**Background**

A purchasing body for public hospital stores is tendering a framework contract for driverless pallet stackers. Night staff are scarce, and pallets must move between goods-in, floor lanes and racking without a driver. Store fitters will maintain the trucks, so wearing parts should be standard items open to competitive purchase. The truck is a mid-priced product, and about 400 a year are expected.

**Goals**

- Carry 1,500 kg with its centre 600 mm from the fork face, and lift it 3,244 mm.
- Run an 8 h shift on one charge at a mean draw of 600 W. Site chargers serve 25.6 V batteries.
- Travel at 1.8 m/s or more empty, and raise a full load to full height within 40 s.
- Start fully laden, forks low, on a short 5% ramp.
- Stop within ±10 mm of the commanded place.
- Let one person reach the battery and drives with hand tools.

**Constraints**

- Pallets are 1,200 x 1,000 mm, entered at the 1,000 mm end, with no boards across the path underneath. The two openings are 100 mm high and run from 80 to 380 mm each side of the pallet's centre line.
- Turn into a rack from a 2,500 mm aisle, 200 mm of safety clearance included.
- At most 2,050 mm long, 1,050 mm wide and 2,450 mm high with the forks down, for doors and lifts.
- At most 1,200 kg unladen, for the upper floors.
- Withstand a 3.5% sideways tilt with the full load at full height.
- Keep driving on dry indoor floors that are uneven by 3 mm under the wheels.
- Comply with ISO 3691-4 for driverless industrial trucks.

---

**Where the load has to stand**

The payload weighs 14.7 kN and acts 600 mm from the fork face, which makes 8.8 kN m there. A counterbalanced truck is the first idea. With its front axle 100 mm behind the fork face, the load's moment is 1,500 x 0.7 = 1,050 kg m. At the 1,200 kg limit, the truck's own centre would have to lie 875 mm behind that axle just to balance. The length limit leaves only 850 mm behind 1,200 mm forks, so this loses.

Legs outside the pallet lose too: a 1,000 mm pallet leaves 25 mm a side within 1,050 mm. The pallet is open underneath, so the legs go under the forks. The load then stands between the drive wheel and the leg rollers, 1,120 mm apart.

**Sharing 100 mm of pallet opening**

From the floor up, the opening holds 28 mm of clearance under the leg (20 mm under the cheeks beside its rollers), a 50 mm leg, a 5 mm gap, 5 mm of fork sheet and 12 mm of entry room. A 5% ramp crest takes 1,120/4 x 0.05 = 14 mm of the 28.

With an unladen mass of about 1,000 kg centred some 83 mm ahead of the fork face, toward the drive, each leg carries (14.7 x 945 + 9.8 x 262)/1,120/2 = 7.3 kN. A 100 x 50 flat in S355 sees 7.3 kN x 795 mm/41.7 cm³ = 139 MPa where its root radius begins. The base beam is cut with a stub for each leg, which puts the weld at y = 20, away from that R25 root. Two 84 mm rollers on a rocker share each leg's load and rise into a window in the fork.

Each fork is a 185 x 58 channel of 5 mm S355 with two 15 x 40 ribs inside. Heel plates stiffen the first 200 mm, where the moment is highest.

**Reaching 3.2 m through a low door**

A single-stage mast would need rails about 3.7 m high, since the upper carriage roller ends at 3,718 mm. Two stages with a 1,622 mm stroke, and chains that double it, close to 2,215 mm.

The outer rail is a 120 x 44 x 16 channel and the inner one 102 x 46 x 16 with a welded lip. They stand side by side. Rollers are 355 mm apart on the carriage, and also between the stages at full lift. A carriage roller carries 14.7 kN x 651/355/2 = 13.5 kN, about 14 kN with the carriage's weight.

The cylinders lift the payload and carriage at double rate, plus the inner mast: 2 x 16.2 + 1.6 = 34 kN. Two 36 mm bores have 2,036 mm², so they need 16.7 MPa; the relief valve at 20 MPa gives 40.7 kN. Each 32 mm rod carries 17 kN. Over the 1,725 mm from piston to beam it buckles at 36 kN with both ends taken as pinned. At 50 mm/s the oil power is 34 x 0.05 = 1.7 kW, within a bought 3 kW pack. Each leaf chain pulls 8.1 kN against 44 kN breaking load.

The rods push a 40 mm top beam at x = 362 while the sheaves pull at x = 200. Beside the sheave bracket this makes 3.2 kN m; with the rib on top, the section sees about 90 MPa.

**One wheel that drives and steers**

Two fixed wheels steered by speed difference would drag the leg rollers sideways, since those cannot swivel. One steered wheel, 230 x 75, therefore stands on the centre line.

Starting laden on the ramp takes 2,500 x 9.81 x (0.05 + 0.02 rolling) x 0.115 = 197 N m at the wheel; the drive gives 270 N m at peak. The 2 kW motor's 3,000 rpm through 16:1 gives 2.26 m/s, of which the drive is set to use 2.0 m/s. Its 20 N m brake holds 2.8 kN at the tread, against 1.2 kN of slope.

Casters at each side press down with 2 x 80 N/mm x 10 mm = 1.6 kN. The drive wheel keeps 9.8 - 3.2 = 6.6 kN laden. The casters slide 6 mm up and 4 mm down, so an uneven floor does not lift the drive wheel.

With the casters fully down, the drive wheel carries 7.9 kN. Turning it on the spot needs roughly 0.8 x 7.9 kN x 75/4 = 120 N m. The servo's 1.27 N m through a 35:1 gearbox and 123/20 teeth gives 273 N m, about 235 after losses. The drive hangs in a crossed roller bearing, 115 x 240 x 28, under a 20 mm shelf. A lug meets two pins at ±95° and protects the motor cables.

**A shift's energy above the drive**

A lead-acid battery at about 80 Wh/L, with 80% of it usable, would fill 75 L. Lithium iron phosphate does the work in 25 L and 60 kg. It holds 25.6 V x 230 Ah = 5.9 kWh; 90% of that lasts 8.8 h at 600 W. Fuses, contactors and the pump and steering drivers sit on one aluminium plate above it; the traction inverter is screwed to the bulkhead below it.

**Seeing and stopping**

A laser on the head finds the truck's place. Two safety scanners stand at the front corners, turned 45° so that their blind sectors face the body. A bumper edge, three stop buttons and the scanners feed a two-channel safety controller, which removes drive torque, drops the brake and opens two contactors. Fork tips and carriage carry optical sensors.

**Making 400 a year**

This volume does not carry castings or press tools for the frame. Plates are laser or plasma cut, bars and channels sawn, and the frame is welded from them. Bearing seats are masked from the powder coat. Sheet pieces that slide together after coating have 0.5 mm of play a side.

The large shell is vacuum formed from 3.5 mm ABS, which asks for draft (3° on its sides) and rounded corners. The smaller shield is injection moulded with a 3 mm wall. Steering gears are hobbed and their teeth hardened.

**Cables that follow 3.2 m of lift**

A spring reel with 5 m of cable feeds the carriage, which needs about 3.6 m at the top. A 4 m draw-wire encoder reads the height. The motor leads hang in a slack loop over the steering axis. Hoses have a 75 mm inside bend radius and end in burst valves on the cylinders.

**Putting together and opening up**

The carriage slides into the inner mast, and both enter the outer mast from its foot. This nested mast hooks through the bulkhead and is screwed to base beam and deck. Cylinders, top beam and chains follow, then drive, casters, power pack, electronics, column, battery and console. The shell goes on last. Four M5 screws release it, and it slides off along the console's slope while the wired console stays; the leads of its two light bars must be unplugged.

**Check against the brief**

- Payload and lift: the travel is 3,244 mm. Under 1,500 kg the legs see 139 MPa, the forks 7.4 kN x 400 mm/25 cm³ = 118 MPa where their heel plates end, and the inner rails 14 kN x 355 mm/63 cm³ = 79 MPa; S355 yields at 335 MPa or more. The stress in the carriage plate, which is cut out over the legs, has yet to be worked out. Rated use at the top is limited by the tilt result below.
- Sideways tilt: missed. I estimate 2.8% in the worst caster position at full height. About 1,280 kg would pass there, or 1,500 kg up to 3,050 mm; a tilt-table test must set the limit. To pass with the full load at full height, the casters must stand further apart; how far has to be worked out. The side plates and scanners then move out too, and the width limit leaves (1,050 - 950)/2 = 50 mm a side for this; whether that is enough is not yet shown.
- Size: met, 1,862 x 950 x 2,215 mm.
- Mass: about 1,000 kg estimated; to be weighed.
- Aisle: met, 1,337 + 656 + 200 = 2,193 mm.
- Pallet: met. The steel spans 140 to 355 mm from the centre at the heels, 25 mm inside the opening's outer edge, with 12 mm of height to spare.
- Speed: met with the drive end leading, 2.0 m/s; forks first, the truck is held to 0.3 m/s. Full lift: met by calculation, 32 s.
- Ramp: met for starting. Continuous torque is 90 N m, so the ramp must stay short.
- Shift: met by calculation, 8.8 h on a new 25.6 V battery. A shift takes 4.8/5.3 = 91% of its usable charge, so the age at which it must be replaced is still to be set.
- Uneven floor: met. With one leg low as well, a caster with its wheel swung outward must rise 3 + 3 x 285/495 = 4.7 mm of its 6 mm, or 5.0 mm if it stands 50 mm further out, so the drive wheel stays down; the other way, with 4 mm of drop, a caster may briefly hang free.
- ±10 mm: to be tested. At full height and load the mast is estimated to let the forks move 43 mm, which the controller must allow for. No sensor in the model measures this movement, so the means of correcting it must be worked out too.
- Access: met for reach, since four screws open the body. Taking out the 60 kg battery needs a lifting aid.
- ISO 3691-4: missed past the forks; the rest is to be assessed. No scanner looks there, so the safety controller holds forks-first travel to 0.3 m/s, but slow forks can still hurt someone. A safety-rated detector must watch for people beyond the fork tips and stop the truck; where it can see past a lowered pallet, how it lets the forks enter one with people still protected, and the speed its range allows, have to be worked out.
- Standard spares: met for wheels, bearings, screws and chains; missed for the acetal thrust and wear pads and the copper charging plates, which are made to drawing. The buyer is to be asked whether these will do if their drawings are supplied, so that any workshop can quote. Price: not costed.

**Too narrow at the casters, blind past the forks**

The model that follows has neither the wider caster stance nor the detector at the forks yet. Both hold up its release, and so do the sums still open above and the buyer's answer on spares, which is not in yet.

design.py (build123d, millimetres) builds the pieces and their assembly, and ends with product, the parts list, where each made piece names the folder of its shop programs. Its other words: bodies: what moves as one, the first standing still; joins: how the copies of a body hold; joints: a tree, each at 0 in the pose drawn; stops: copies that meet at the end of a range; couples: gears, screws, belts and cables; rolls: how it runs on the floor; springs: their two ends; cables: drawn only; order: each copy with the way it comes from, and how far; show: about six seconds of the product at work; along: threaded on before the wire is fixed; carries: the load of its use; yearly: how many are made in a year; spec: the ratings, loads, sizes and flows of such a product; drives: what moves each axis; tools: tool points with their payload; unit: two parts of one bought reducer or screw. Part 1 of 5:

FILE: design.py
"""Driverless pallet stacker: 1,500 kg, 3,244 mm lift. x across, y toward the fork tips (fork face at 0), z up."""

import math
from functools import cache

from build123d import *


# ---- Chassis
CLEARANCE, BASE_TOP = 28, 78
PLATE = 10
CORNER_R = 2  # blunts the upright corners of thick plates where a hand meets them
SIDE_OUT, SIDE_FRONT, SIDE_REAR = 362, -392, -124
SIDE_IN = SIDE_OUT - PLATE
BULKHEAD_Y, BULKHEAD_T, BASE_REAR = -170, 20, -30
DECK_TOP, DECK_FRONT = 1325, -236
GUARD_OUT, GUARD_REAR, GUARD_T = 388, -73, 3
SHELF_Z, SHELF_T = 321, 20  # drive shelf
SHELF_TOP = SHELF_Z + SHELF_T
BATTERY_Z, CASTER_SHELF_T = 645, 15
MAST_BLOCK, BLOCK_X, BLOCK_NOTCH = (70, 50, 70), 311, 272  # four blocks on the mast pass through the bulkhead, and are screwed to the base beam and the deck
MAST_SCREWS = [(s * (BLOCK_X + u), -176) for s in (1, -1) for u in (-17, 17)]
WAY_X, WAY_NOTCH, LEFT_WAY = 292, (-335, -220), -162  # cable ways down the right side, and between battery and pump
SCANNER_WAY, BUMPER_WAY, REEL_WAY = (329, -234, 140), (150, -445, 68), (100, -205, 88)
SHELF_WAYS, WAY_D = [BUMPER_WAY[:2], REEL_WAY[:2], (-REEL_WAY[0], REEL_WAY[1]), (-SCANNER_WAY[0], SCANNER_WAY[1])], 20
HOSE_Y, HOSE_Z, NIPPLE_X, NIPPLE_L, HOSE_END_L = -187, 372, 326, 10, 42
HOSE_D, HOSE_BEND, HOSE_SWING, HOSE_SWING_Z = 12, 75, 35, (590, 490)  # EN 857 DN6 and its least inside radius; the hoses swing toward the middle to have room for it
VALVE_X, VALVE_L, VALVE_H, VALVE_SCREWS, PORT_PAD = 345, 78, 36, (-12, 12), 23  # the burst valves reach through the bulkhead to the cylinders

# ---- Legs and load rollers
FORK_X, FORK_W, FORK_L, FORK_TOP, FORK_H, FORK_T, FORK_R = 247.5, 185, 1300, 88, 58, 5, 10
NOSE_L, NOSE_H, NOSE_R, NOSE_EDGE = 60, 50, 32, 12
WINDOW_Y, WINDOW = 790, (105, 180)
RIB_W, RIB_H, RIB_L = 15, 40, 1150
LEG_W, LEG_END, CHEEK_T, HEEL_T = 100, 660, 15, 15
LEG_SEAM, LEG_ROOT_Y, LEG_ROOT_R = 20, -45, 25  # each leg is welded to a stub of the base beam, clear of its root; the root's radius lies before the carriage's arch
PIVOT_Y, PIVOT_D, BUSH_D, ROLL_PIN = 775, 20, 23, 5
ROLLER_D, ROLLER_W, ROLLER_PITCH = 84, 70, 110
ROCKER_T, ROCKER_R, SPACER_T = 12, 21, 2
ROCKER_IN = ROLLER_W / 2 + SPACER_T
BALL_6204 = (20, 47, 14)

# ---- Casters
CASTER_X, CASTER_Y, CASTER_H, CASTER_D, CASTER_TRAIL = 245, -325, 155, 125, 40
SHIM_T = 1  # two over each caster come out as the drive tyre wears; one fills the gap over each upper mast block
CASTER_SEAT = CASTER_H + 2 * SHIM_T
CASTER_PLATE = (135, 110)
CASTER_HOLES = [(u, v) for u in (-52.5, 52.5) for v in (-40, 40)]
# Each caster slides on a post and is pressed down by two springs with 1.6 kN, so that the drive wheel keeps its load on an uneven floor
CASTER_RISE, CASTER_DROP, CARRIER_T = 6, 4, 20
CARRIER_TOP = CASTER_SEAT + CARRIER_T
SPRING_WIRE, SPRING_D, SPRING_COILS, SPRING_FREE, SPRING_L, SPRING_SEATS = 5.5, 31, 7, 76, 66, [(0, -70), (0, 70)]  # 80 N/mm
CASTER_SHELF_Z = CARRIER_TOP + SPRING_L
CASTER_POST, POST_COLLAR, POST_HOLE, POST_BUSH, SLEEVE_OUT, SLEEVE_L = 40, (52, 8), 25, (44, 20), 56, 100
SLEEVE_Z = CARRIER_TOP + POST_COLLAR[1] + CASTER_RISE

# ---- Drive and steering
DRIVE_Y, WHEEL_D, WHEEL_W = -345, 230, 75
AXLE_Z = WHEEL_D / 2
LAY_X, CASE_TOP = -75, 270
MODULE, RING_TEETH, PINION_TEETH, BACKLASH = 2, 123, 20, 0.15
STEER_X = MODULE * (RING_TEETH + PINION_TEETH) / 2
RING_FACE, RING_H, HUB_D, PINION_W = 23, 25, 170, 26
SLEW_BORE, SLEW_D, SLEW_H, SLEW_SEAT = 115, 240, 28, 2
SLEW_Z = CASE_TOP + RING_H
ADAPTER_D, ADAPTER_H, MOTOR_PILOT = 190, 20, 80
MOTOR_Z = SLEW_Z + SLEW_H + ADAPTER_H
SHELF_HOLE, STEER_NECK, STEER_SHAFT, KEY = 200, 40, 16, 5
KEY_FLOOR = STEER_SHAFT / 2 + 2.3  # DIN 6885
INNER_PCD, OUTER_PCD, MOTOR_PCD, WHEEL_PCD = 139, 217, 166, 75
STEER_HOLES = [(u, v) for u in (-32, 32) for v in (-32, 32)]
MOTOR_HOLES, MOTOR_FLANGE, SLEW_DOWEL = 4, 10, (-OUTER_PCD / 2, 0)
STOP_LOCK, STOP_R, STOP_D, STOP_LUG = 95, 131, 16, (138, 24, 10)  # the steering's end stops, and the reach, width and thickness of their lug
ZERO_AT, ZERO_SWITCH, ZERO_HOLES = (-151, 0), (20, 32, 22), [(0, -10), (0, 10)]

STROKE = 1622
MAST_Y, RAIL_T, RAIL_GAP = -90, 16, 4  # the gap lies between the inner and the outer rail on all sides
OUTER_X, OUTER_W, OUTER_H, OUTER_TOP = 336, 120, 44, 2062
OUTER_FRONT = MAST_Y - OUTER_W / 2
INNER_X, INNER_FRONT = OUTER_X - OUTER_H - RAIL_GAP, OUTER_FRONT + RAIL_T + RAIL_GAP
INNER_W, INNER_H, INNER_FOOT = 102, 46, 84
INNER_Y = INNER_FRONT + INNER_W / 2
LIP_W, LIP_T, LIP_FOOT = OUTER_H - RAIL_T, 20, 186  # the hook of the J, on which the head roller runs
SEAM_Z, FLANGE_R = 1960, 4  # the milled head is welded to its rail above the foot roller's highest place; the radius where its flanges end
WEB_TOP, WEB_R, HEAD_NOTCH = 2134, 8, (-128, 2004, 12)  # the head's web runs on above the flanges, and its front corner is cut away to y from z up, with a radius
BEAM_Z, BEAM_T, BEAM_X = 2155, 40, 380
BEAM_RIB, BEAM_RIB_Y, RIB_RAMP = (472, 40, 20), -60, 60  # a rib on top of the beam, with ramps for ends
ROD_GUARD, ROD_GUARD_AT = (30, 8, 90), (364, -57)
CAP_T = 20
INNER_TOP = BEAM_Z - CAP_T
CAP_X, CAP_HOLES = INNER_X - INNER_H / 2, [(u, v) for u in (-11, 11) for v in (-18, 18)]
TIE_Z, TIE_H, TIE_FRONT, TIE_REAR, TIE_RECESS = 1880, 50, -165, -105, 173
TIE_SCREWS = [(-45, 1890), (45, 1890)]
ROLLER_PLAY, GUIDE_W, HUB_W, STUB_D = 0.4, 28, 22, 30
SMALL_ROLLER, FOOT_ROLLER = (w - 2 * RAIL_T - ROLLER_PLAY for w in (INNER_W, OUTER_W))
STUB_HOLE, STUB_TAIL, STUB_LAND = 40, 15, 2  # the tail's land fits its hole, and its cone is the groove for a weld through the whole plate
FOOT_ROLLER_Z, HEAD_ROLLER_Y, HEAD_ROLLER_Z = 125, INNER_FRONT + LIP_T + (SMALL_ROLLER + ROLLER_PLAY) / 2, 2102
WEAR_AT, WEAR_D, WEAR_PEG = (305, 2045), 20, (10, 15)  # a pad before each lip takes the mast when it rocks forward
ROOT_R, WEB_GAP = 5, 2  # the rails' root radius; a roller stands off the web, and its edge is rounded by the rest
STUB_COLLAR, ROLLER_SHIM, SIDE_PLAY = 1, 1, 0.5  # shims are picked to give the thrust pads this play
PAD_D, PEG_D, PEG_H, PEG_GRIP = 46, 12, 9, 0.1  # a thrust pad in each roller takes the side load
RAM_X, RAM_Y, RAM_BORE, RAM_D, ROD_D, GLAND_D = 362, -100, 36, 42, 32, 50
GLAND_Z, GLAND_TOP, PISTON_Z, PISTON_H = 1917, 2115, 390, 40
STAY_SCREWS, STAY_HOLES, STAY_T, LOWER_TIE_T, FOOT_TIE_T = (1990, 2040), [(374, 2016), (374, 2034)], 8, 6, 10
BRACKET_X, BRACKET_T, PIN_ROOT = 144, 25, 45
SHEAVE_Y, SHEAVE_Z, SHEAVE_D, CHAIN_H, CHAIN_X = -95, 2085, 76, 12, 200
CHAIN_R = (SHEAVE_D + CHAIN_H) / 2
SHEAVE_BEARING, SHEAVE_GROOVE, SEAT_R = (30, 55, 34), (58, 2.15), 1  # NNF 5006, a groove to DIN 472, and the fillet at the pin's shoulder
KEEPER_D, KEEPER_L, KEEPER_R = 10, 70, 57  # a pin over each sheave keeps a slack chain in its groove
ANCHOR_D, ANCHOR_STUD, ANCHOR_HEAD, ANCHOR_EYE, ANCHOR_SET = 28, 95, 30, 24, 72
ANCHOR_PIN, ANCHOR_SLOT, ANCHOR_SLOTS = 5.1, (4.5, 13), (-4.25, 4.25)  # for the inner link of leaf chain ISO 4347 LH0844

# ---- Carriage
CARRIAGE_X, CARRIAGE_TOP, CARRIAGE_T, BAR = 384, 525, 25, (35, 25)
BACKREST_Z, BACKREST_GAP = 330, 6
GUSSET_X, GUSSET_T, GUSSET_Y = 145, 25, -80
FORK_BOTTOM = FORK_TOP - FORK_H
CHEEK_X, ROLLER_PLATE_T = INNER_X - RAIL_T - WEB_GAP - GUIDE_W - ROLLER_SHIM - STUB_COLLAR, 15
CARRIAGE_ROLLERS = (119, 474)  # at full lift the upper one stays 4 under the rail's cap
LUG_Z, LUG_T = 210, 20
WIRE_X, WIRE_Y, WIRE_Z = 74, -62, 450  # lugs for the height encoder's wire on the right, and for the reel's cable on the left
ENCODER_AT, ENCODER_HOLES, REEL_AT, REEL_HOLES, REEL_D = (WIRE_X, -76), [(-52, 0), (52, 0)], (-WIRE_X, -76), [(0, -34), (0, 34)], 126
PALLET_SENSOR, TIP_WAY, PALLET_SENSOR_L, TIP_SENSOR_L = (0, 114), (180, 58), 58, 82  # the sensor faces the deck of an EN 13698 pallet, on the floor and on the forks

# ---- Shell, shield and console
SHELL_Y, SHELL_R, SHELL_X, SHELL_CORNER_Y, SHELL_CORNER, SHELL_T, DRAFT = -486, 900, 366, -410, 14, 3.5, 3
SHELL_FOOT, ARCH_RISE, ARCH_X = 220, 46, 200
ARCH_R = (ARCH_X**2 + ARCH_RISE**2) / (4 * ARCH_RISE)
CREASE_Z, CREASE_STEP, CREASE_RUN, CREASE_R, FLARE, LIP = 483, 14, 1.3, 20, 26, 5
WING_EDGE = [(-238, 1345), (-238, 1274), (-346, 1212, 12), (-350, 610, 12), (-314, 530, 12), (-314, 356), (-390, 356, 12), (-390, 200)]
SLOPE, CONSOLE_Z, CONSOLE_T, TRAY_T, CONSOLE_REAR = 27.5, 1233, 5, 3, 190
CONSOLE = Plane((0, SHELL_CORNER_Y, CONSOLE_Z), x_dir=(1, 0, 0), z_dir=(0, -math.sin(math.radians(SLOPE)), math.cos(math.radians(SLOPE))))
SHIELD = [(-70, 876), (70, 876), (109, 938), (143, 1240), (-143, 1240), (-109, 938)]
SHIELD_H, SHIELD_T, SHIELD_RIM, SHIELD_BEVEL = 13, 3, 4, 15
SHIELD_R = SHIELD_T / 2  # in the moulding's inside corners; round the outside of its bevel, one wall more
SCOOP = [(-44, 940), (44, 940), (66, 975), (74, 1090), (-74, 1090), (-66, 975)]
BAND_DROP, BAND_H, BAND_T, BAND_START, BAND_END = 42, 29, 1, 136, -352
LIGHT_SLOT, SLOT_W = [(165, 1138), (325, 1161)], 10
CLIP_Z, CLIP_SCREW_Y, CLIP_WEB, CLIP_T = (440, 1060), -298, -366, 2.5
BUTTON_HOLE, BUTTON_KEY, BUTTON_RELIEF, COLLAR_T = 22.5, (3.2, 13), 40, 1  # IEC 60947-5-1: a hole with a keyway, in a panel of 6 at most
STOPS = [(-298, 115), (298, 115)]
FRONT_STOP = (0, -60)
GREEN_BUTTONS, RED_BUTTON, WHITE_BUTTON, BLUE_BUTTON = [(-172, 118), (-150, 160)], (-172, 48), (-268, 48), (172, 105)
SELECTORS, KEY_SWITCH = [(190, 18), (262, 32)], (240, 105)
PANEL_HOLES = [*STOPS, *GREEN_BUTTONS, RED_BUTTON, WHITE_BUTTON, BLUE_BUTTON, *SELECTORS, KEY_SWITCH]
SCREEN_V, SCREEN, SCREEN_CUT = 72, (246, 190), (214, 158)
SCREEN_STUDS = [(u, SCREEN_V + v) for u in (-116, 116) for v in (-70, 70)]
CONSOLE_SCREWS = [(s * (SIDE_IN + PLATE / 2), v) for s in (1, -1) for v in (55, 160)]

# ---- Skirt, bumper and scanner hoods
SKIRT_Y, SKIRT_R, SKIRT_T, SKIRT_ARC, SKIRT_WING, SKIRT_HOLLOW = -516, 400, 5, 27, 19, 250
SKIRT_FOOT, SKIRT_TOP, SKIRT_CROWN, SKIRT_END = 40, 216, 275, -401
SCAN_SLOT, SCAN_START = (98, 134), 22
POST_ANGLE, POST_W, POST_D, POST_FOOT, SKIRT_SCREWS = 15.7, 15, 40, 72, (97, 155)
BUMPER_Y, BUMPER_R, BUMPER_ARC, BUMPER_Z, BUMPER_RAIL_T = -544, 780, 27.5, 58, 8
RAIL_DRAINS = [(s * 240, -474) for s in (1, -1)]  # drain the trough behind the bumper, and hold the rail on the mill
HOOD_X, HOOD_REAR, HOOD_Z, HOOD_H, HOOD_T, HOOD_R, ROOF_T = 475, -212, 116, 56, 3, 27, 6
SCANNER_X, SCANNER_Y = 416, -336
SCANNER_TURN, SCANNER_BLIND = 45, 85  # each scanner has its back and its blind sector toward the body, and sees across the front and along its flank
SCANNER_HOLES, SCANNER_PLUG = [(u, v) for u in (-30, 30) for v in (-22, 22)], (12, 52, 62)  # the plug's half width, and where it starts and ends
TRAY_Z, KERB_T, TRAY_SCREWS = 77, 4, [(SCANNER_Y + v, 48) for v in (-35, 35)]

# ---- Side fittings
CHARGE_AT, CHARGE_BLOCK, CONTACT = (-281, 309), (136, 88, 39), (130, 32, 20)
CONTACT_SLOT = CONTACT[1] + 0.4
TERMINALS, CHARGE_SCREWS, CHARGE_SEAT, CONTACT_Z, SLEEVE_D, LUG_PALM = [(0, 25), (0, -25)], [(46, 0), (-46, 0)], (12, 18), 23, 10, 3
LUG_REACH, LUG_BARREL, LUG_WINDOW = 16, 24, (64, 82)  # the angled lugs pass through a window in the side plate
WING_REBATE = (32, 20, 11)  # the shell's wing slides off behind the block's corner
SOCKETS = [(-268, 490), (-255, 384)]
ISOLATOR_AT, ISOLATOR_SCREWS = (-305, 775), (-32, 32)

# ---- Column and head
COLUMN_X, COLUMN_FRONT, COLUMN_TOP, COLUMN_T, COLUMN_FOOT_T = 77, -226, 1900, 3, 6
COLUMN_Z = DECK_TOP + COLUMN_FOOT_T
COLUMN_SCREWS = [(s * 94, y) for s in (1, -1) for y in (-220, -176)]
BACK_SCREW_Y, BACK_SCREWS, BACK_HOLES = -167, (1392, 1544, 1696), (1369, 1415, 1521, 1567, 1613)
HEAD_SCREWS, HEAD_HOLES = [(-208, 1880), (-190, 1880)], [(-192, 1928), (-160, 1928)]
LAMP_Z, LAMP_WINDOW, LAMP_PLATE_Y, LAMP_SCREWS = 1782, (104, 1705, 1862), -197, (-18, 18)
AERIAL_AT, SOUNDER_AT, SOUNDER_SCREWS = (-184, 1770), (-201, 1479), (-28, 28)
SHEET_PLAY = 0.5  # a side, between bent and coated pieces that slide into each other
HEAD_X, HEAD_REAR, HEAD_TOP = COLUMN_X - COLUMN_T - SHEET_PLAY, -121, 2035
NOSE_Y, NOSE_Z, ROOF_Z, STAND_X, STAND_TOP = -315, 1961, 2021, 60, 2102
NOSE_X, CROWN_Y = HEAD_X - COLUMN_T, (-306, -178)
LASER_Y, LASER_HOLES = -244, [(u, v) for u in (-35, 35) for v in (-30, 30)]
CAMERA_AT, TILT_AT, TILT, TILT_ARM = (-296, 1991), (-276, 1922), 40, 20
CAMERA_X, CAMERA_GAP, CAMERA_HOLES = NOSE_X - COLUMN_T, 2, (-6.5, 6.5)  # each camera is screwed to one cheek and stands clear of the other

# ---- Power and controls. A case: (x, z) of its middle, width, height and depth, then its lower and its upper row of sockets, evenly spread
BOARD_PLATE, BOARD_PLATE_T, BOARD_PLATE_NOTCH = (330, 944, 1284), 6, (270, 1236)
BOARD_PLATE_SCREWS = [(s * x, z) for s in (1, -1) for x, z in ((318, 1024), (318, 1148), (258, 1272))]
CASES = {
    "Main fuse": ((-250, 980), 100, 60, 36, "precharge control in", "out charge"),
    "Main contactor": ((-132, 980), 64, 60, 70, "out", "in coil"),
    "Safety contactor": ((-32, 980), 64, 60, 70, "in coil", "out"),
    "Bus bars": ((126, 980), 180, 60, 30, "feed+ precharge+ pump+ traction+ steering+", "pump- traction- control- charge- steering- battery-"),
    "Charge contactor": ((282, 980), 60, 60, 55, "in", "coil out"),
    "Charge fuse": ((-282, 1053), 60, 36, 30, "out in"),
    "Control fuse": ((-194, 1053), 44, 28, 20, "out in"),
    "Precharge relay": ((-108, 1053), 56, 60, 35, "in out", "coil"),
    "Pump controller": ((21, 1053), 130, 70, 45, "minus motor+ motor- plus", "valve bus enable onward"),
    "Steering driver": ((177, 1053), 110, 70, 35, "minus motor plus", "bus onward enable encoder"),
    "Steering fuse": ((290, 1053), 44, 28, 20, "out in"),
    "Socket fuse": ((290, 1085), 44, 28, 20, "out in"),
    "Control relay": ((-6, 1144), 70, 60, 35, "return out in minus", "button hold key"),
    "DC converter": ((-225, 1132), 130, 70, 35, "plus minus board", "screen switch computer safety wireless"),
    "Inertial sensor": ((-100, 1132), 44, 40, 20, "bus onward"),
    "Wireless client": ((245, 1132), 90, 60, 30, "supply net", "left right"),
    "Computer": ((-150, 1228), 160, 100, 55, "inertial charger supply pendant net drives battery", "power resume task pause start screen mode"),
    "Safety controller": ((76, 1228), 220, 100, 60, "main precharge supply angle board traction zero second pump forks brake steering",
                          "left-stop left pendant bumper front-stop right-stop height key reset right net"),
    "Network switch": ((267, 1204), 90, 60, 30, "supply computer wireless service", "safety depth camera laser")}
INVERTER = ((195, 500), 150, 150, 55, "bus enable minus plus", "u v w encoder")
JUNCTION_BOX = ((0, 482), 60, 50, 20, "left pallet right", "reel")
SOCKET_H = 6
BOARD_AT, BOARD, BOARD_SPACER = (110, 1132), (120, 76, 1.6), 10
BOARD_HOLES = [(u, v) for u in (-55, 55) for v in (-33, 33)]
BOARD_PLUGS = {"supply": (-40, -29), "bus": (-20, -29), "inputs": (4, -29), "lamp": (-40, 29), "left light": (-20, 29), "right light": (0, 29), "sounder": (20, 29), "fan": (40, 29)}
BATTERY_X, BATTERY_Y, BATTERY = 72, -288, (446, 200, 280)
BATTERY_SCREWS = [(BATTERY_X + u, BATTERY_Y - 116) for u in (-190, 0, 190)]
BATTERY_PLUGS, PLUG_H = {"plus": (-120, -320), "bus": (-80, -320), "minus": (201, -320), "charge": (255, -320)}, 22
PACK_AT, TANK_D, TANK_REACH, TANK_H, TANK_T = (-240, -274), 146, 60, 300, 2  # the tank is round-ended, and reaches forward from under the pump
PACK_HOLES = [(u, v) for u in (-62, 62) for v in (-62 - TANK_REACH, 62)]
PACK_PORTS, PORT_Z = [(u, HOSE_Y - PACK_AT[1]) for u in (45, 15)], 326
FAN_AT, FAN_HOLES = (205, -204), [(u, v) for u in (-25, 25) for v in (-25, 25)]

# ---- ISO metric threads and screw heads
PITCH = {3: 0.5, 4: 0.7, 5: 0.8, 6: 1, 8: 1.25, 10: 1.5, 12: 1.75, 16: 2}
FINE = {12: 1.5, 14: 1.5, 18: 1, 22: 1}
PASSES = {3: 3.4, 4: 4.5, 5: 5.5, 6: 6.6, 8: 9, 10: 11, 12: 13.5, 16: 17.5}
CAP_HEADS = {3: (5.5, 2.5), 4: (7, 3), 5: (8.5, 4), 6: (10, 5), 8: (13, 6), 10: (16, 8), 12: (18, 10)}
BUTTON_HEADS = {4: (7.6, 2.5), 5: (9.5, 3), 6: (10.5, 4), 8: (14, 5)}
WELD_NUTS, WELD_HOLES = {4: (9, 3.5), 5: (10, 4), 6: (11, 5)}, {4: 6, 5: 7, 6: 8}  # DIN 929: the nut, and the hole for its collar
NUTS = {4: (7, 3.2), 6: (10, 5.2), 16: (24, 14.8), 18: (24, 4)}
TIGHT, BEARING_TIGHT = 0.04, 0.01  # interference of pressed seats, and of rolling bearings (k5, N7)
BEARING_SLIP = 0.02  # play of a bearing's ring that stands still under its load
CUT = Mode.SUBTRACT


# ================================================================ features that many pieces share

def sin(degrees):
    return math.sin(math.radians(degrees))


def cos(degrees):
    return math.cos(math.radians(degrees))


def tan(degrees):
    return math.tan(math.radians(degrees))


def bolt_circle(d, count, first=0):
    return [(d / 2 * cos(first + 360 * k / count), d / 2 * sin(first + 360 * k / count)) for k in range(count)]


def around(centre, points):
    return [(centre[0] + u, centre[1] + v) for u, v in points]


def both_sides(half):
    """The corners of the +x half, then their mirror images."""
    return [*half, *((-p[0], *p[1:]) for p in reversed(half) if p[0])]


def outline(corners):
    """A face through the corners (x, y), each rounded if a radius follows."""
    points, edges, ends = [Vector(c[0], c[1]) for c in corners], [], []
    for k, corner in enumerate(corners):
        p, radius = points[k], corner[2] if len(corner) > 2 else 0
        before, after = (points[k - 1] - p).normalized(), (points[(k + 1) % len(points)] - p).normalized()
        half = before.get_angle(after) / 2
        reach = radius / tan(half)
        ends.append((p + before * reach, p + after * reach))
        if radius:
            edges.append(Edge.make_three_point_arc(ends[k][0], p + (before + after).normalized() * (radius / sin(half) - radius), ends[k][1]))
    edges += [Edge.make_line(ends[k - 1][1], ends[k][0]) for k in range(len(ends)) if (ends[k - 1][1] - ends[k][0]).length > 1e-6]
    face = Face(Wire.combine(edges)[0])
    return face if face.normal_at().Z > 0 else -face


def strip(line, t):
    """The section of bent sheet: one face follows the line, the metal lies to its left. A corner's third size is its inside radius."""
    points, near, far = [Vector(p[0], p[1]) for p in line], [], []
    ways = [(b - a).normalized() for a, b in zip(points, points[1:])]
    for k, p in enumerate(points):
        a, b = ways[max(k - 1, 0)], ways[min(k, len(ways) - 1)]
        q = p + Vector(-a.Y - b.Y, a.X + b.X) * (t / (1 + a.dot(b)))
        r = line[k][2] if 0 < k < len(ways) else 0
        left = a.cross(b).Z > 0
        near.append((p.X, p.Y, r and r + t * left))
        far.append((q.X, q.Y, r and r + t * (not left)))
    return outline(near + far[::-1])


def inset(corners, by):
    """A convex outline, counter-clockwise, moved inward."""
    points = [Vector(*c) for c in corners]
    ways = [(b - a).normalized() for a, b in zip(points, points[1:] + points[:1])]
    moved = [p + Vector(-a.Y - b.Y, a.X + b.X) * (by / (1 + a.dot(b))) for p, a, b in zip(points, ways[-1:] + ways, ways)]
    return [(p.X, p.Y) for p in moved]


def holes(points, d):
    with Locations(*points):
        Circle(d / 2, mode=CUT)


def opening(centre, w, h, r=0):
    with Locations(centre):
        RectangleRounded(w, h, r, mode=CUT) if r else Rectangle(w, h, mode=CUT)


def block(x, y, z, mode=Mode.ADD, r=0):
    """A block between the given pairs of coordinates; r rounds its upright edges."""
    extrude(Pos(0, 0, z[0]) * outline([(x[0], y[0], r), (x[1], y[0], r), (x[1], y[1], r), (x[0], y[1], r)]), z[1] - z[0], dir=(0, 0, 1), mode=mode)


def rod(d, start, end, mode=Mode.ADD):
    way = Vector(end) - Vector(start)
    add(Solid.make_cylinder(d / 2, way.length, Plane(start, z_dir=way)), mode=mode)


def bores(points, d, z0, z1, mode=CUT):
    for x, y in points:
        rod(d, (x, y, z0), (x, y, z1), mode)


def turned(profile, mode=Mode.ADD, at=Location()):
    """Revolves a profile of (diameter, z) about the z axis of at."""
    add(at * Solid.revolve(Plane.XZ * outline([(p[0] / 2, *p[1:]) for p in profile]), 360, Axis.Z), mode=mode)


def facing(point, way):
    return Plane(point, z_dir=way).location


def blind_tap(d, depth, mouth):
    """A blind thread under the mouth, with its tap drill's hole three pitches deeper."""
    core = round(d - PITCH[d] + 1e-6, 1)
    floor = depth + 3 * PITCH[d]
    turned([(0, 0), (d, 0), (d, -depth), (core, -depth), (core, -floor), (0, -floor - core / 2 / tan(59))], CUT, mouth)


def countersunk(d, depth, mouth):
    """A through hole with the seat of an ISO 10642 head."""
    head = 2.24 * d
    turned([(0, 0), (head, 0), (PASSES[d], (PASSES[d] - head) / 2), (PASSES[d], -depth), (0, -depth)], CUT, mouth)


def hexagon(flats, z0, z1, mode=Mode.ADD):
    extrude(Pos(0, 0, z0) * outline(bolt_circle(flats / cos(30), 6)), z1 - z0, dir=(0, 0, 1), mode=mode)


def spur_outline(teeth):
    """Involute teeth at 20 degrees; the first is centred on +x."""
    pitch = MODULE * teeth / 2
    base, tip, root = pitch * cos(20), pitch + MODULE, pitch - 1.25 * MODULE

    def involute(r):
        return math.tan(angle := math.acos(min(base / r, 1))) - angle

    def point(r, k, side):
        angle = 2 * math.pi * k / teeth + side * ((math.pi * MODULE / 2 - BACKLASH) / (2 * pitch) + involute(pitch) - involute(r))
        return Vector(r * math.cos(angle), r * math.sin(angle))

    start, edges = max(base, root), []
    radii = [start + (tip - start) * n / 4 for n in range(5)]
    for k in range(teeth):
        edges += [Edge.make_spline([point(r, k, side) for r in radii]) for side in (-1, 1)]
        edges += [Edge.make_line(point(tip, k, -1), point(tip, k, 1)), Edge.make_line(point(root, k, 1), point(root, k + 1, -1))]
        edges += [Edge.make_line(point(root, k, side), point(base, k, side)) for side in (-1, 1) if root < base]
    return Face(Wire.combine(edges)[0])


def front(y):
    """Places a plate drawn in (x, z); it grows from y toward the front."""
    return Plane.XZ.offset(-y).location


def side(x):
    """Places a plate drawn in (y, z); it grows from x toward +x."""
    return Plane.YZ.offset(x).location


def pair(x, t):
    """The right and the left place of a plate drawn in (y, z), t thick, whose inner face is at x."""
    return [side(x), side(-x - t)]


def sideways(x, points, sides=(1, -1), inward=False):
    """Places at (y, z) on the faces at +x and -x, looking outward or inward."""
    return [facing((s * x, y, z), (-s if inward else s, 0, 0)) for s in sides for y, z in points]


def on(place, points, z=0):
    return [place * Pos(u, v, z) for u, v in points]


OVER = Rot(180, 0, 0)
ABOUT_FACE = Rot(0, 0, 180)


# ================================================================ chassis

REEL_SCREWS = [*around(ENCODER_AT, ENCODER_HOLES), *around(REEL_AT, REEL_HOLES)]
MOTOR_SCREWS = bolt_circle(MOTOR_PCD, MOTOR_HOLES, -45)  # the last two hold the steering lug too
STOP_ANGLE = 180 - STOP_LOCK - math.degrees(math.asin((STOP_LUG[1] + STOP_D) / 2 / STOP_R))
STOP_PINS = [(STOP_R * cos(STOP_ANGLE), s * STOP_R * sin(STOP_ANGLE)) for s in (1, -1)]


def make_base_beam():
    inner, deep, toe = GUSSET_X - 8, GUSSET_Y - 8, OUTER_FRONT - MAST_BLOCK[1]
    leg_in, leg_out = FORK_X - LEG_W / 2, FORK_X + LEG_W / 2
    with BuildPart() as beam:
        with BuildSketch():
            add(outline(both_sides([(BLOCK_NOTCH - 12, BULKHEAD_Y, 10), (BLOCK_NOTCH - 2, toe, 8), (SIDE_IN, toe), (SIDE_IN, BULKHEAD_Y),  # toes under the mast blocks
                                    (SIDE_OUT, BULKHEAD_Y), (SIDE_OUT, SIDE_REAR - 6), (GUARD_OUT, SIDE_REAR - 6, CORNER_R), (GUARD_OUT, GUARD_REAR, CORNER_R), (OUTER_X + 4, GUARD_REAR, 8), (OUTER_X + 4, LEG_ROOT_Y, CORNER_R),
                                    (leg_out, LEG_ROOT_Y, LEG_ROOT_R), (leg_out, LEG_SEAM), (leg_in, LEG_SEAM),  # stubs for the legs
                                    (leg_in, deep, 10), (inner, deep, 10), (inner, BASE_REAR, CORNER_R)])))  # reliefs for the carriage's gussets and cables
            holes([(SIDE_IN, BULKHEAD_Y), (-SIDE_IN, BULKHEAD_Y)], 8)  # reliefs for the side plates' corners
        extrude(amount=BASE_TOP - CLEARANCE)
        with Locations(*(Pos(s * RAM_X, RAM_Y) * OVER for s in (1, -1))):
            CounterSinkHole(16.5 / 2, 19 / 2, counter_sink_angle=90)  # cylinder spigots
        for x, y in REEL_SCREWS:
            blind_tap(5, 12, Pos(x, y, BASE_TOP - CLEARANCE))
        for x, y in MAST_SCREWS:
            countersunk(12, BASE_TOP - CLEARANCE, Pos(x, y) * OVER)
    return beam.part


def make_leg():
    with BuildPart() as leg:
        with BuildSketch():
            Rectangle(LEG_W, BASE_TOP - CLEARANCE)
        extrude(amount=LEG_END - LEG_SEAM)
    return leg.part


def make_leg_cheek():
    with BuildPart() as cheek:
        with BuildSketch():
            add(outline([(-290, -8), (-120, -8), (-90, -22, 20), (45, -22, 40), (125, -6, 6), (125, 16, 10), (90, 30, 20), (-290, 30)]))
            holes([(0, 0)], PIVOT_D)
        extrude(amount=CHEEK_T)
        rod(ROLL_PIN, (0, 30, CHEEK_T / 2), (0, -22, CHEEK_T / 2), CUT)
    return cheek.part


def case_holes(centre, w, h, *_):
    """Screws through the two ears of an electronic unit."""
    return around(centre, [(s * (w / 2 + 8), v) for s in (1, -1) for v in ((-h / 2 + 12, h / 2 - 12) if h >= 90 else (0,))])


def make_bulkhead():
    def notch(x, z0, z1):
        return [(SIDE_IN, z0), (x, z0, 6), (x, z1, 6), (SIDE_IN, z1)]

    top, room = DECK_TOP - PLATE, MAST_BLOCK[2] + 10
    with BuildPart() as bulkhead:
        with BuildSketch():  # notches for the mast blocks and the burst valves
            add(outline(both_sides([(BLOCK_NOTCH, BASE_TOP), *notch(BLOCK_NOTCH, BASE_TOP, BASE_TOP + room)[2:], *notch(OUTER_X - 2, HOSE_Z - VALVE_H / 2 - 4, HOSE_Z + VALVE_H / 2 + 4),
                                    *notch(BLOCK_NOTCH, top - room, top)[:2], (BLOCK_NOTCH, top)])))
            for s in (1, -1):
                opening((s * REEL_WAY[0], BASE_TOP), 30, 36, 8)  # cables to the height encoder and the reel
        extrude(amount=BULKHEAD_T)
        for d, points in ((6, BOARD_PLATE_SCREWS), (5, case_holes(*INVERTER))):
            for x, z in points:
                blind_tap(d, 12, Pos(x, z, BULKHEAD_T))
    return bulkhead.part


def under_console(y, depth):
    """Height of the plane that lies depth under the console's face."""
    return CONSOLE_Z + (y - SHELL_CORNER_Y) * tan(SLOPE) - depth / cos(SLOPE)


def side_plate_outline():
    seat = CONSOLE_T + TRAY_T
    notches = [p for z in CLIP_Z[::-1] for p in ((SIDE_FRONT, z + 30), (-360, z + 30, 5), (-360, z - 50, 5), (SIDE_FRONT, z - 50))]  # the shell's brackets leave along the console's slope
    return outline([(SKIRT_END, CLEARANCE), (BULKHEAD_Y, CLEARANCE), (BULKHEAD_Y, BASE_TOP), (SIDE_REAR, BASE_TOP), (SIDE_REAR, DECK_TOP), (DECK_FRONT, DECK_TOP),
                    (DECK_FRONT, under_console(DECK_FRONT, seat)), (SIDE_FRONT, under_console(SIDE_FRONT, seat)), *notches, (SIDE_FRONT, SKIRT_TOP), (SKIRT_END, SKIRT_TOP),
                    (SKIRT_END, SCAN_SLOT[1] - 18), (-340, SCAN_SLOT[1] - 18, 5), (-340, SCAN_SLOT[0], 5), (SKIRT_END, SCAN_SLOT[0])])


def side_plate(s, fitting_holes, windows=()):
    with BuildPart() as plate:
        with BuildSketch():
            add(side_plate_outline())
            holes(TRAY_SCREWS, 6)
            holes([SCANNER_WAY[1:]], WAY_D)  # scanner cable
            for points, d in fitting_holes:
                holes(points, d)
            for centre, size in windows:
                opening(centre, *size, 8)
        extrude(amount=PLATE)
        for z in CLIP_Z:
            countersunk(5, PLATE, facing((CLIP_SCREW_Y, z, PLATE * (s > 0)), (0, 0, s)))
        for _, v in CONSOLE_SCREWS[:2]:
            seat = CONSOLE.from_local_coords((0, v, -CONSOLE_T - TRAY_T))
            blind_tap(5, 12, facing((seat.Y, seat.Z, PLATE / 2), (-sin(SLOPE), cos(SLOPE), 0)))
    return plate.part


def make_right_side_plate():
    return side_plate(1, [(SOCKETS, BUTTON_HOLE), (around(CHARGE_AT, CHARGE_SCREWS), 6)], [(CHARGE_AT, LUG_WINDOW)])


def make_left_side_plate():
    return side_plate(-1, [([ISOLATOR_AT], BUTTON_HOLE), (around(ISOLATOR_AT, [(0, v) for v in ISOLATOR_SCREWS]), PASSES[5])])


def make_deck():
    with BuildPart() as deck:
        with BuildSketch():
            add(outline(both_sides([(SIDE_IN, DECK_FRONT), (SIDE_IN, OUTER_FRONT)])))
            opening((0, -190), 90, 40, 10)  # cables into the column
            for v in (-20, 0, 20):
                opening((FAN_AT[0] + v, FAN_AT[1]), 10, 32 if v else 44, 4.9)  # air outlet
            holes(around(FAN_AT, FAN_HOLES), 4)
            holes(COLUMN_SCREWS, 8)
        extrude(amount=PLATE)
        for x, y in MAST_SCREWS:
            countersunk(12, PLATE, Pos(x, y, PLATE))
    return deck.part


def make_drive_shelf():
    rear, edge = BULKHEAD_Y - DRIVE_Y, SIDE_FRONT - DRIVE_Y
    way = [y - DRIVE_Y for y in WAY_NOTCH]
    with BuildPart() as shelf:
        with BuildSketch():
            add(outline([(-SIDE_IN, edge), (-125, -148, 200), (125, -148, 200), (SIDE_IN, edge), (SIDE_IN, way[0]), (WAY_X, way[0], 10), (WAY_X, way[1], 10), (SIDE_IN, way[1]),
                         (SIDE_IN, rear - 15), (SIDE_IN - 15, rear), (15 - SIDE_IN, rear), (-SIDE_IN, rear - 15)]))
            holes([(0, 0)], SHELF_HOLE)
            holes([(STEER_X, 0)], STEER_NECK)
            holes([(x, y - DRIVE_Y) for x, y in SHELF_WAYS], WAY_D)
            holes(bolt_circle(OUTER_PCD, 6, 30), PASSES[8])
            holes([SLEW_DOWEL], PASSES[6])
            holes(STOP_PINS, STOP_D)
            holes(around(ZERO_AT, ZERO_HOLES), 5)
            holes(around((STEER_X, 0), STEER_HOLES), 6)
            holes(around((PACK_AT[0], PACK_AT[1] - DRIVE_Y), PACK_HOLES), 8)
        extrude(amount=SHELF_T)
        turned([(0, 0), (SLEW_D + 2, 0), (SLEW_D, 1), (SLEW_D, SLEW_SEAT), (0, SLEW_SEAT)], CUT)  # register of the slewing ring
    return shelf.part


def make_caster_shelf():
    edge, rear, tip = SIDE_IN - CASTER_X, BULKHEAD_Y - CASTER_Y, SPRING_SEATS[0][1] - 20
    with BuildPart() as shelf:
        with BuildSketch():
            add(outline([(-72, -50, 15), (-22, tip, 15), (22, tip, 15), (edge, -60), (edge, rear - 15), (edge - 15, rear), (-72, rear)]))
            holes([(0, 0)], SLEEVE_OUT + 0.5)
            holes(SPRING_SEATS, 12)
            holes([(SCANNER_WAY[0] - CASTER_X, SCANNER_WAY[1] - CASTER_Y)], WAY_D)
        extrude(amount=CASTER_SHELF_T)
    return shelf.part


def make_caster_guide():
    """Its shoulder bears under the shelf, on z = 0; its lower end is the caster's bump stop."""
    bore, foot = POST_BUSH[0], SLEEVE_Z - CASTER_SHELF_Z
    top = foot + SLEEVE_L
    with BuildPart() as guide:
        turned([(bore + 1, foot), (SLEEVE_OUT + 4, foot), (SLEEVE_OUT + 4, 0), (SLEEVE_OUT, 0), (SLEEVE_OUT, top - 1), (SLEEVE_OUT - 2, top), (bore + 1, top), (bore, top - 0.5), (bore, foot + 0.5)])
    return guide.part


def make_caster_post():
    (collar, height), d, top = POST_COLLAR, CASTER_POST - 0.05, SLEEVE_Z + SLEEVE_L + CASTER_DROP + 1 - CARRIER_TOP
    tail = POST_HOLE - 0.3
    with BuildPart() as post:
        turned([(0, -12), (tail - 2, -12), (tail, -11), (tail, 0), (collar, 0), (collar, height), (d, height), (d, top - 1), (d - 2, top), (0, top)])
    return post.part


def make_caster_carrier():
    (w, h), tip = CASTER_PLATE, SPRING_SEATS[1][1] + 20
    with BuildPart() as carrier:
        with BuildSketch():
            add(outline(both_sides([(20, -tip, 15), (w / 2, -h / 2, 15), (w / 2, h / 2, 15), (20, tip, 15)])))
            holes([(0, 0)], POST_HOLE)
            holes(CASTER_HOLES, 10)
            holes(SPRING_SEATS, 17)
        extrude(amount=CARRIER_T)
    return carrier.part


def make_caster_spring():
    with BuildPart() as spring:
        with BuildSketch():
            Circle(SPRING_D / 2)
            holes([(0, 0)], SPRING_D - 2 * SPRING_WIRE)
        extrude(amount=SPRING_L)
    return spring.part


def make_caster_shim():
    with BuildPart() as shim:
        with BuildSketch():
            RectangleRounded(*CASTER_PLATE, 10)
            holes(CASTER_HOLES, PASSES[10])
        extrude(amount=SHIM_T)
    return shim.part


def make_battery_shelf():
    with BuildPart() as shelf:
        with BuildSketch():
            add(outline([(-158, -421, 15), (300, -421, 15), (SIDE_IN, SIDE_FRONT), (SIDE_IN, WAY_NOTCH[0]), (WAY_X, WAY_NOTCH[0], 10), (WAY_X, WAY_NOTCH[1], 10), (SIDE_IN, WAY_NOTCH[1]),
                         (SIDE_IN, BULKHEAD_Y - 15), (SIDE_IN - 15, BULKHEAD_Y), (-158, BULKHEAD_Y)]))
            holes(BATTERY_SCREWS, 8)
            holes([(x, y) for x, y in around((0, DRIVE_Y), [*bolt_circle(OUTER_PCD, 6, 30), *MOTOR_SCREWS[2:]]) if y > -410], 16)  # a straight key reaches the drive's screws
        extrude(amount=PLATE)
    return shelf.part


def make_cylinder_guard():
    with BuildPart() as guard:
        with BuildSketch():
            add(strip([(SIDE_OUT, SIDE_REAR - 6), (GUARD_OUT, SIDE_REAR - 6, 3), (GUARD_OUT, GUARD_REAR, 3), (OUTER_X + 6, GUARD_REAR)], GUARD_T))
        extrude(amount=(DECK_TOP - BASE_TOP) / 2, both=True)
    return guard.part


def make_side_hood():
    with BuildPart() as hood:
        with BuildSketch():
            add(strip([(SIDE_OUT, SKIRT_END), (HOOD_X, SKIRT_END, HOOD_R), (HOOD_X, HOOD_REAR, HOOD_R), (SIDE_OUT, HOOD_REAR)], HOOD_T))
        extrude(amount=HOOD_H / 2, both=True)
        with BuildSketch(Plane.YZ.offset(HOOD_X)):
            with Locations((-315, 0)):
                RectangleRounded(92, 30, 3)
        extrude(amount=-HOOD_T, mode=CUT)
    return hood.part


def make_hood_roof():
    with BuildPart() as roof:
        with BuildSketch():
            add(outline([(SIDE_OUT, SKIRT_END), (HOOD_X, SKIRT_END, HOOD_R + HOOD_T), (HOOD_X, HOOD_REAR, HOOD_R + HOOD_T), (SIDE_OUT, HOOD_REAR)]))
            holes([tuple(place.position)[:2] for place in on(Pos(SCANNER_X, SCANNER_Y) * Rot(0, 0, SCANNER_TURN), SCANNER_HOLES)], PASSES[5])
        extrude(amount=ROOF_T / 2, both=True)
    return roof.part


def make_kerb_guard():
    reach = HOOD_X - SIDE_OUT
    with BuildPart() as guard:
        with BuildSketch(Plane.XZ):
            add(strip([(reach, 0), (0, 0, KERB_T), (0, CLEARANCE + 4 - TRAY_Z)], KERB_T))
        extrude(amount=62, both=True)
        block((-50, reach), (-62, 62), (-60, 10), Mode.INTERSECT, r=45)
        for y, z in TRAY_SCREWS:
            rod(PASSES[6], (0, y - SCANNER_Y, z - TRAY_Z), (KERB_T, y - SCANNER_Y, z - TRAY_Z), CUT)
    return guard.part


def make_skirt_post():
    with BuildPart() as post:
        with BuildSketch():
            Rectangle(POST_W, POST_D)
        extrude(amount=SHELF_Z - POST_FOOT)
        for z in SKIRT_SCREWS:
            blind_tap(8, 18, facing((0, -POST_D / 2, z - POST_FOOT), (0, -1, 0)))
    return post.part


SKIRT_AXIS = Pos(0, SKIRT_Y + SKIRT_R)
BUMPER_LEAD = math.degrees(math.atan(BUMPER_WAY[0] / (SKIRT_Y + SKIRT_R - BUMPER_WAY[1])))
SKIRT_PEAK = SKIRT_Y + SKIRT_R - SKIRT_R / cos(SKIRT_ARC)


def skirt_line(nose_radius):
    """The skirt's face from left to right: a round nose, a hollow each side, then straight wings."""
    run = SKIRT_R * tan(SKIRT_ARC) + 10 + SKIRT_HOLLOW * tan((SKIRT_ARC - SKIRT_WING) / 2)
    x, y = run * cos(SKIRT_ARC), SKIRT_PEAK + run * sin(SKIRT_ARC)
    end = y + (SIDE_OUT - 1 - x) * tan(SKIRT_WING)
    return [(1 - SIDE_OUT, end), (-x, y, SKIRT_HOLLOW), (0, SKIRT_PEAK, nose_radius), (x, y, SKIRT_HOLLOW), (SIDE_OUT - 1, end)]


def make_skirt():
    with BuildPart() as skirt:
        with BuildSketch(Plane.XY.offset(SKIRT_FOOT)):
            add(strip(skirt_line(SKIRT_R - SKIRT_T), SKIRT_T))
        extrude(amount=SKIRT_CROWN - SKIRT_FOOT)
        for s in (1, -1):
            for angle, start, (z0, z1) in ((SCAN_START, 0, SCAN_SLOT), (SKIRT_ARC, 5, (SKIRT_TOP, SKIRT_CROWN))):
                add(SKIRT_AXIS * Rot(0, 0, s * angle) * Pos(start if s > 0 else -start - 300, -SKIRT_R - 100, z0) * Solid.make_box(300, 200, z1 - z0), mode=CUT)
        for angle, z in [*((s * POST_ANGLE, z) for s in (1, -1) for z in SKIRT_SCREWS), (BUMPER_LEAD, BUMPER_WAY[2])]:
            add(SKIRT_AXIS * Rot(0, 0, angle) * Solid.make_cylinder(PASSES[8] / 2, 20, Plane((0, -SKIRT_R - 5, z), z_dir=(0, 1, 0))), mode=CUT)
    return skirt.part


def make_bumper_rail():
    line = skirt_line(SKIRT_R)
    with BuildPart() as rail:
        with BuildSketch():
            add(outline([*line, (line[-1][0], -600), (line[0][0], -600)]))
            with Locations((0, BUMPER_Y + BUMPER_R)):
                Circle(BUMPER_R, mode=Mode.INTERSECT)
        extrude(amount=BUMPER_RAIL_T)
        for x, y in RAIL_DRAINS:
            countersunk(5, BUMPER_RAIL_T, Pos(x, y, BUMPER_RAIL_T))
    return rail.part


# ================================================================ load rollers

def make_rocker_plate():
    with BuildPart() as plate:
        with BuildSketch():
            SlotCenterToCenter(ROLLER_PITCH, 2 * ROCKER_R)
            holes([(0, 0)], BUSH_D)
            holes([(-ROLLER_PITCH / 2, 0), (ROLLER_PITCH / 2, 0)], BALL_6204[0])
        extrude(amount=ROCKER_T)
        for u in (-ROLLER_PITCH / 2, ROLLER_PITCH / 2):
            rod(ROLL_PIN, (u, ROCKER_R + 1, ROCKER_T / 2), (u, -ROCKER_R - 1, ROCKER_T / 2), CUT)
    return plate.part


AXLE_PINS = (-ROCKER_IN - ROCKER_T / 2, ROCKER_IN + ROCKER_T / 2)

def make_roller_axle():
    """It slips through plates, bearings and spacer, and a roll pin holds each end."""
    d, end = BALL_6204[0] - BEARING_SLIP, ROCKER_IN + ROCKER_T
    with BuildPart() as axle:
        turned([(0, -end), (d - 2, -end), (d, 1 - end), (d, end - 1), (d - 2, end), (0, end)])
        for z in AXLE_PINS:
            rod(ROLL_PIN, (0, d, z), (0, -d, z), CUT)
    return axle.part


PIN_GRIP = LEG_W + 2 * CHEEK_T


def make_rocker_pin():
    d, end = PIVOT_D - 0.05, PIN_GRIP / 2
    with BuildPart() as pin:
        turned([(0, -end), (d - 2, -end), (d, 1 - end), (d, end - 1), (d - 2, end), (0, end)])
        rod(ROLL_PIN, (0, d, end - CHEEK_T / 2), (0, -d, end - CHEEK_T / 2), CUT)
    return pin.part


# ================================================================ steering

def make_ring_gear():
    with BuildPart() as gear:
        extrude(spur_outline(RING_TEETH), RING_FACE, dir=(0, 0, 1))
        turned([(0, RING_FACE), (HUB_D + 8, RING_FACE), (HUB_D, RING_H), (0, RING_H)])
        turned([(0, 0), (SLEW_BORE + 1, 0), (SLEW_BORE, 0.5), (SLEW_BORE, RING_H - 0.5), (SLEW_BORE + 1, RING_H), (0, RING_H)], CUT)
        bores(bolt_circle(INNER_PCD, 6), PASSES[8], 0, RING_H)
    return gear.part


def make_steering_pinion():
    with BuildPart() as pinion:
        extrude(spur_outline(PINION_TEETH), PINION_W, dir=(0, 0, 1))
        turned([(0, 0), (STEER_SHAFT + 1, 0), (STEER_SHAFT, 0.5), (STEER_SHAFT, PINION_W - 0.5), (STEER_SHAFT + 1, PINION_W), (0, PINION_W)], CUT)
        block((0, KEY_FLOOR), (-KEY / 2, KEY / 2), (0, PINION_W), CUT)
    return pinion.part


def make_motor_adapter():
    spigot = SLEW_BORE - 0.05
    with BuildPart() as adapter:
        turned([(MOTOR_PILOT, -8), (spigot - 1, -8), (spigot, -7.5), (spigot, 0), (HUB_D, 0), (HUB_D, 2), (ADAPTER_D, 2), (ADAPTER_D, ADAPTER_H), (MOTOR_PILOT + 2, ADAPTER_H), (MOTOR_PILOT, ADAPTER_H - 1)])
        for x, y in bolt_circle(INNER_PCD, 6):
            countersunk(8, ADAPTER_H, Pos(x, y, ADAPTER_H))
        for x, y in MOTOR_SCREWS:
            blind_tap(8, 12, Pos(x, y, ADAPTER_H))
    return adapter.part


def make_steering_lug():
    """A yoke under two of the motor's screws; its nose meets the end stops and passes the zero switch."""
    reach, width, t = STOP_LUG
    half = [(-40, 60), (-60, 78, 10), (-112, width / 2, 10), (-reach, width / 2, 2)]
    with BuildPart() as lug:
        with BuildSketch():
            add(outline([*half, *((x, -y, *r) for x, y, *r in reversed(half))]))
            holes([(0, 0)], 146)
            holes(MOTOR_SCREWS[2:], PASSES[8])
        extrude(amount=t)
    return lug.part


# ================================================================ mast

def channel(w, h):
    """A rolled channel with its back on the y axis, open toward -x."""
    # The root radii, ROOT_R, which the rollers clear, and the toe radii are drawn square
    return outline([(0, -w / 2), (0, w / 2), (-h, w / 2), (-h, w / 2 - RAIL_T), (-RAIL_T, w / 2 - RAIL_T), (-RAIL_T, RAIL_T - w / 2), (-h, RAIL_T - w / 2), (-h, -w / 2)])


def make_outer_rail():
    with BuildPart() as rail:
        extrude(channel(OUTER_W, OUTER_H), SEAM_Z - BASE_TOP, dir=(0, 0, 1))
    return rail.part


BLOCK_HOLES = [(x - BLOCK_X, y - OUTER_FRONT + MAST_BLOCK[1] / 2) for x, y in MAST_SCREWS[:2]]


def make_mast_block():
    """It is screwed on at z = 0."""
    with BuildPart() as lug:
        with BuildSketch():
            Rectangle(*MAST_BLOCK[:2])
        extrude(amount=MAST_BLOCK[2])
        for x, y in BLOCK_HOLES:
            blind_tap(12, 34, Pos(x, y) * OVER)
    return lug.part


def make_mast_shim():
    with BuildPart() as shim:
        with BuildSketch():
            Rectangle(*MAST_BLOCK[:2])
            holes(BLOCK_HOLES, PASSES[12])
        extrude(amount=SHIM_T)
    return shim.part


@cache
def make_right_rail_head():
    """A short length of the outer rail's channel, standing on z = 0. Its flanges end under the head roller, and its web carries the roller's stub."""
    flanges, top = OUTER_TOP - SEAM_Z, WEB_TOP - SEAM_Z
    edge, notch, r = HEAD_NOTCH[0] - MAST_Y, HEAD_NOTCH[1] - SEAM_Z, HEAD_NOTCH[2]
    with BuildPart() as head:
        extrude(channel(OUTER_W, OUTER_H), top, dir=(0, 0, 1))
        with BuildSketch(Plane.XZ):
            add(outline([(-RAIL_T, flanges, FLANGE_R), (-RAIL_T, top), (-OUTER_H, top), (-OUTER_H, flanges)]))
        extrude(amount=OUTER_W / 2, both=True, mode=CUT)
        with BuildSketch(Plane.YZ):
            add(outline([(-OUTER_W / 2, notch), (-OUTER_W / 2, top), (OUTER_W / 2, top), (OUTER_W / 2, notch)]))
            add(outline([(-OUTER_W, 0), (-OUTER_W, notch), (edge, notch, r), (edge, top, WEB_R), (OUTER_W / 2, top, WEB_R), (OUTER_W / 2, 0)]), mode=CUT)
            with Locations((HEAD_ROLLER_Y - MAST_Y, HEAD_ROLLER_Z - SEAM_Z)):
                Circle(STUB_HOLE / 2)
        extrude(amount=-RAIL_T, mode=CUT)
        x, z = WEAR_AT[0] - OUTER_X, WEAR_AT[1] - SEAM_Z
        rod(WEAR_PEG[0], (x, -OUTER_W / 2, z), (x, RAIL_T - OUTER_W / 2, z), CUT)
    return head.part


def make_left_rail_head():
    with BuildPart() as head:
        mirror(make_right_rail_head(), Plane.YZ)
    return head.part


def make_mast_tie():
    inside = CHEEK_X - ROLLER_PLATE_T - 4
    with BuildPart() as tie:
        with BuildSketch():
            add(outline(both_sides([(TIE_RECESS - 8, OUTER_FRONT), (TIE_RECESS, TIE_FRONT), (OUTER_X - 3, TIE_FRONT, CORNER_R), (OUTER_X - 3, OUTER_FRONT), (CHEEK_X, OUTER_FRONT), (inside, -138), (inside, -118, CORNER_R), (inside - 38, TIE_REAR)])))
            holes([(s * CHAIN_X, SHEAVE_Y - CHAIN_R) for s in (1, -1)], PASSES[16])
        extrude(amount=TIE_H)
        for x, z in TIE_SCREWS:
            rod(PASSES[6], (x, TIE_REAR, z - TIE_Z), (x, OUTER_FRONT, z - TIE_Z), CUT)
    return tie.part


def make_lower_tie():
    with BuildPart() as tie:
        with BuildSketch():
            Rectangle(2 * (OUTER_X - OUTER_H), 120)
        extrude(amount=LOWER_TIE_T)
    return tie.part


def make_cylinder_stay():
    with BuildPart() as stay:
        with BuildSketch():
            add(outline([(0, GLAND_Z), (BEAM_X - OUTER_X, GLAND_Z, 6), (BEAM_X - OUTER_X, GLAND_TOP, 6), (0, GLAND_TOP)]))
            holes([(RAM_X - OUTER_X, z) for z in STAY_SCREWS], 9)
            holes([(x - OUTER_X, z) for x, z in STAY_HOLES], 4)
        extrude(amount=STAY_T / 2, both=True)
    return stay.part


HUB_TOP = STUB_COLLAR + ROLLER_SHIM + HUB_W
PAD_T, PEG_HOLE = GUIDE_W - HUB_W + WEB_GAP - SIDE_PLAY, PEG_H + 1
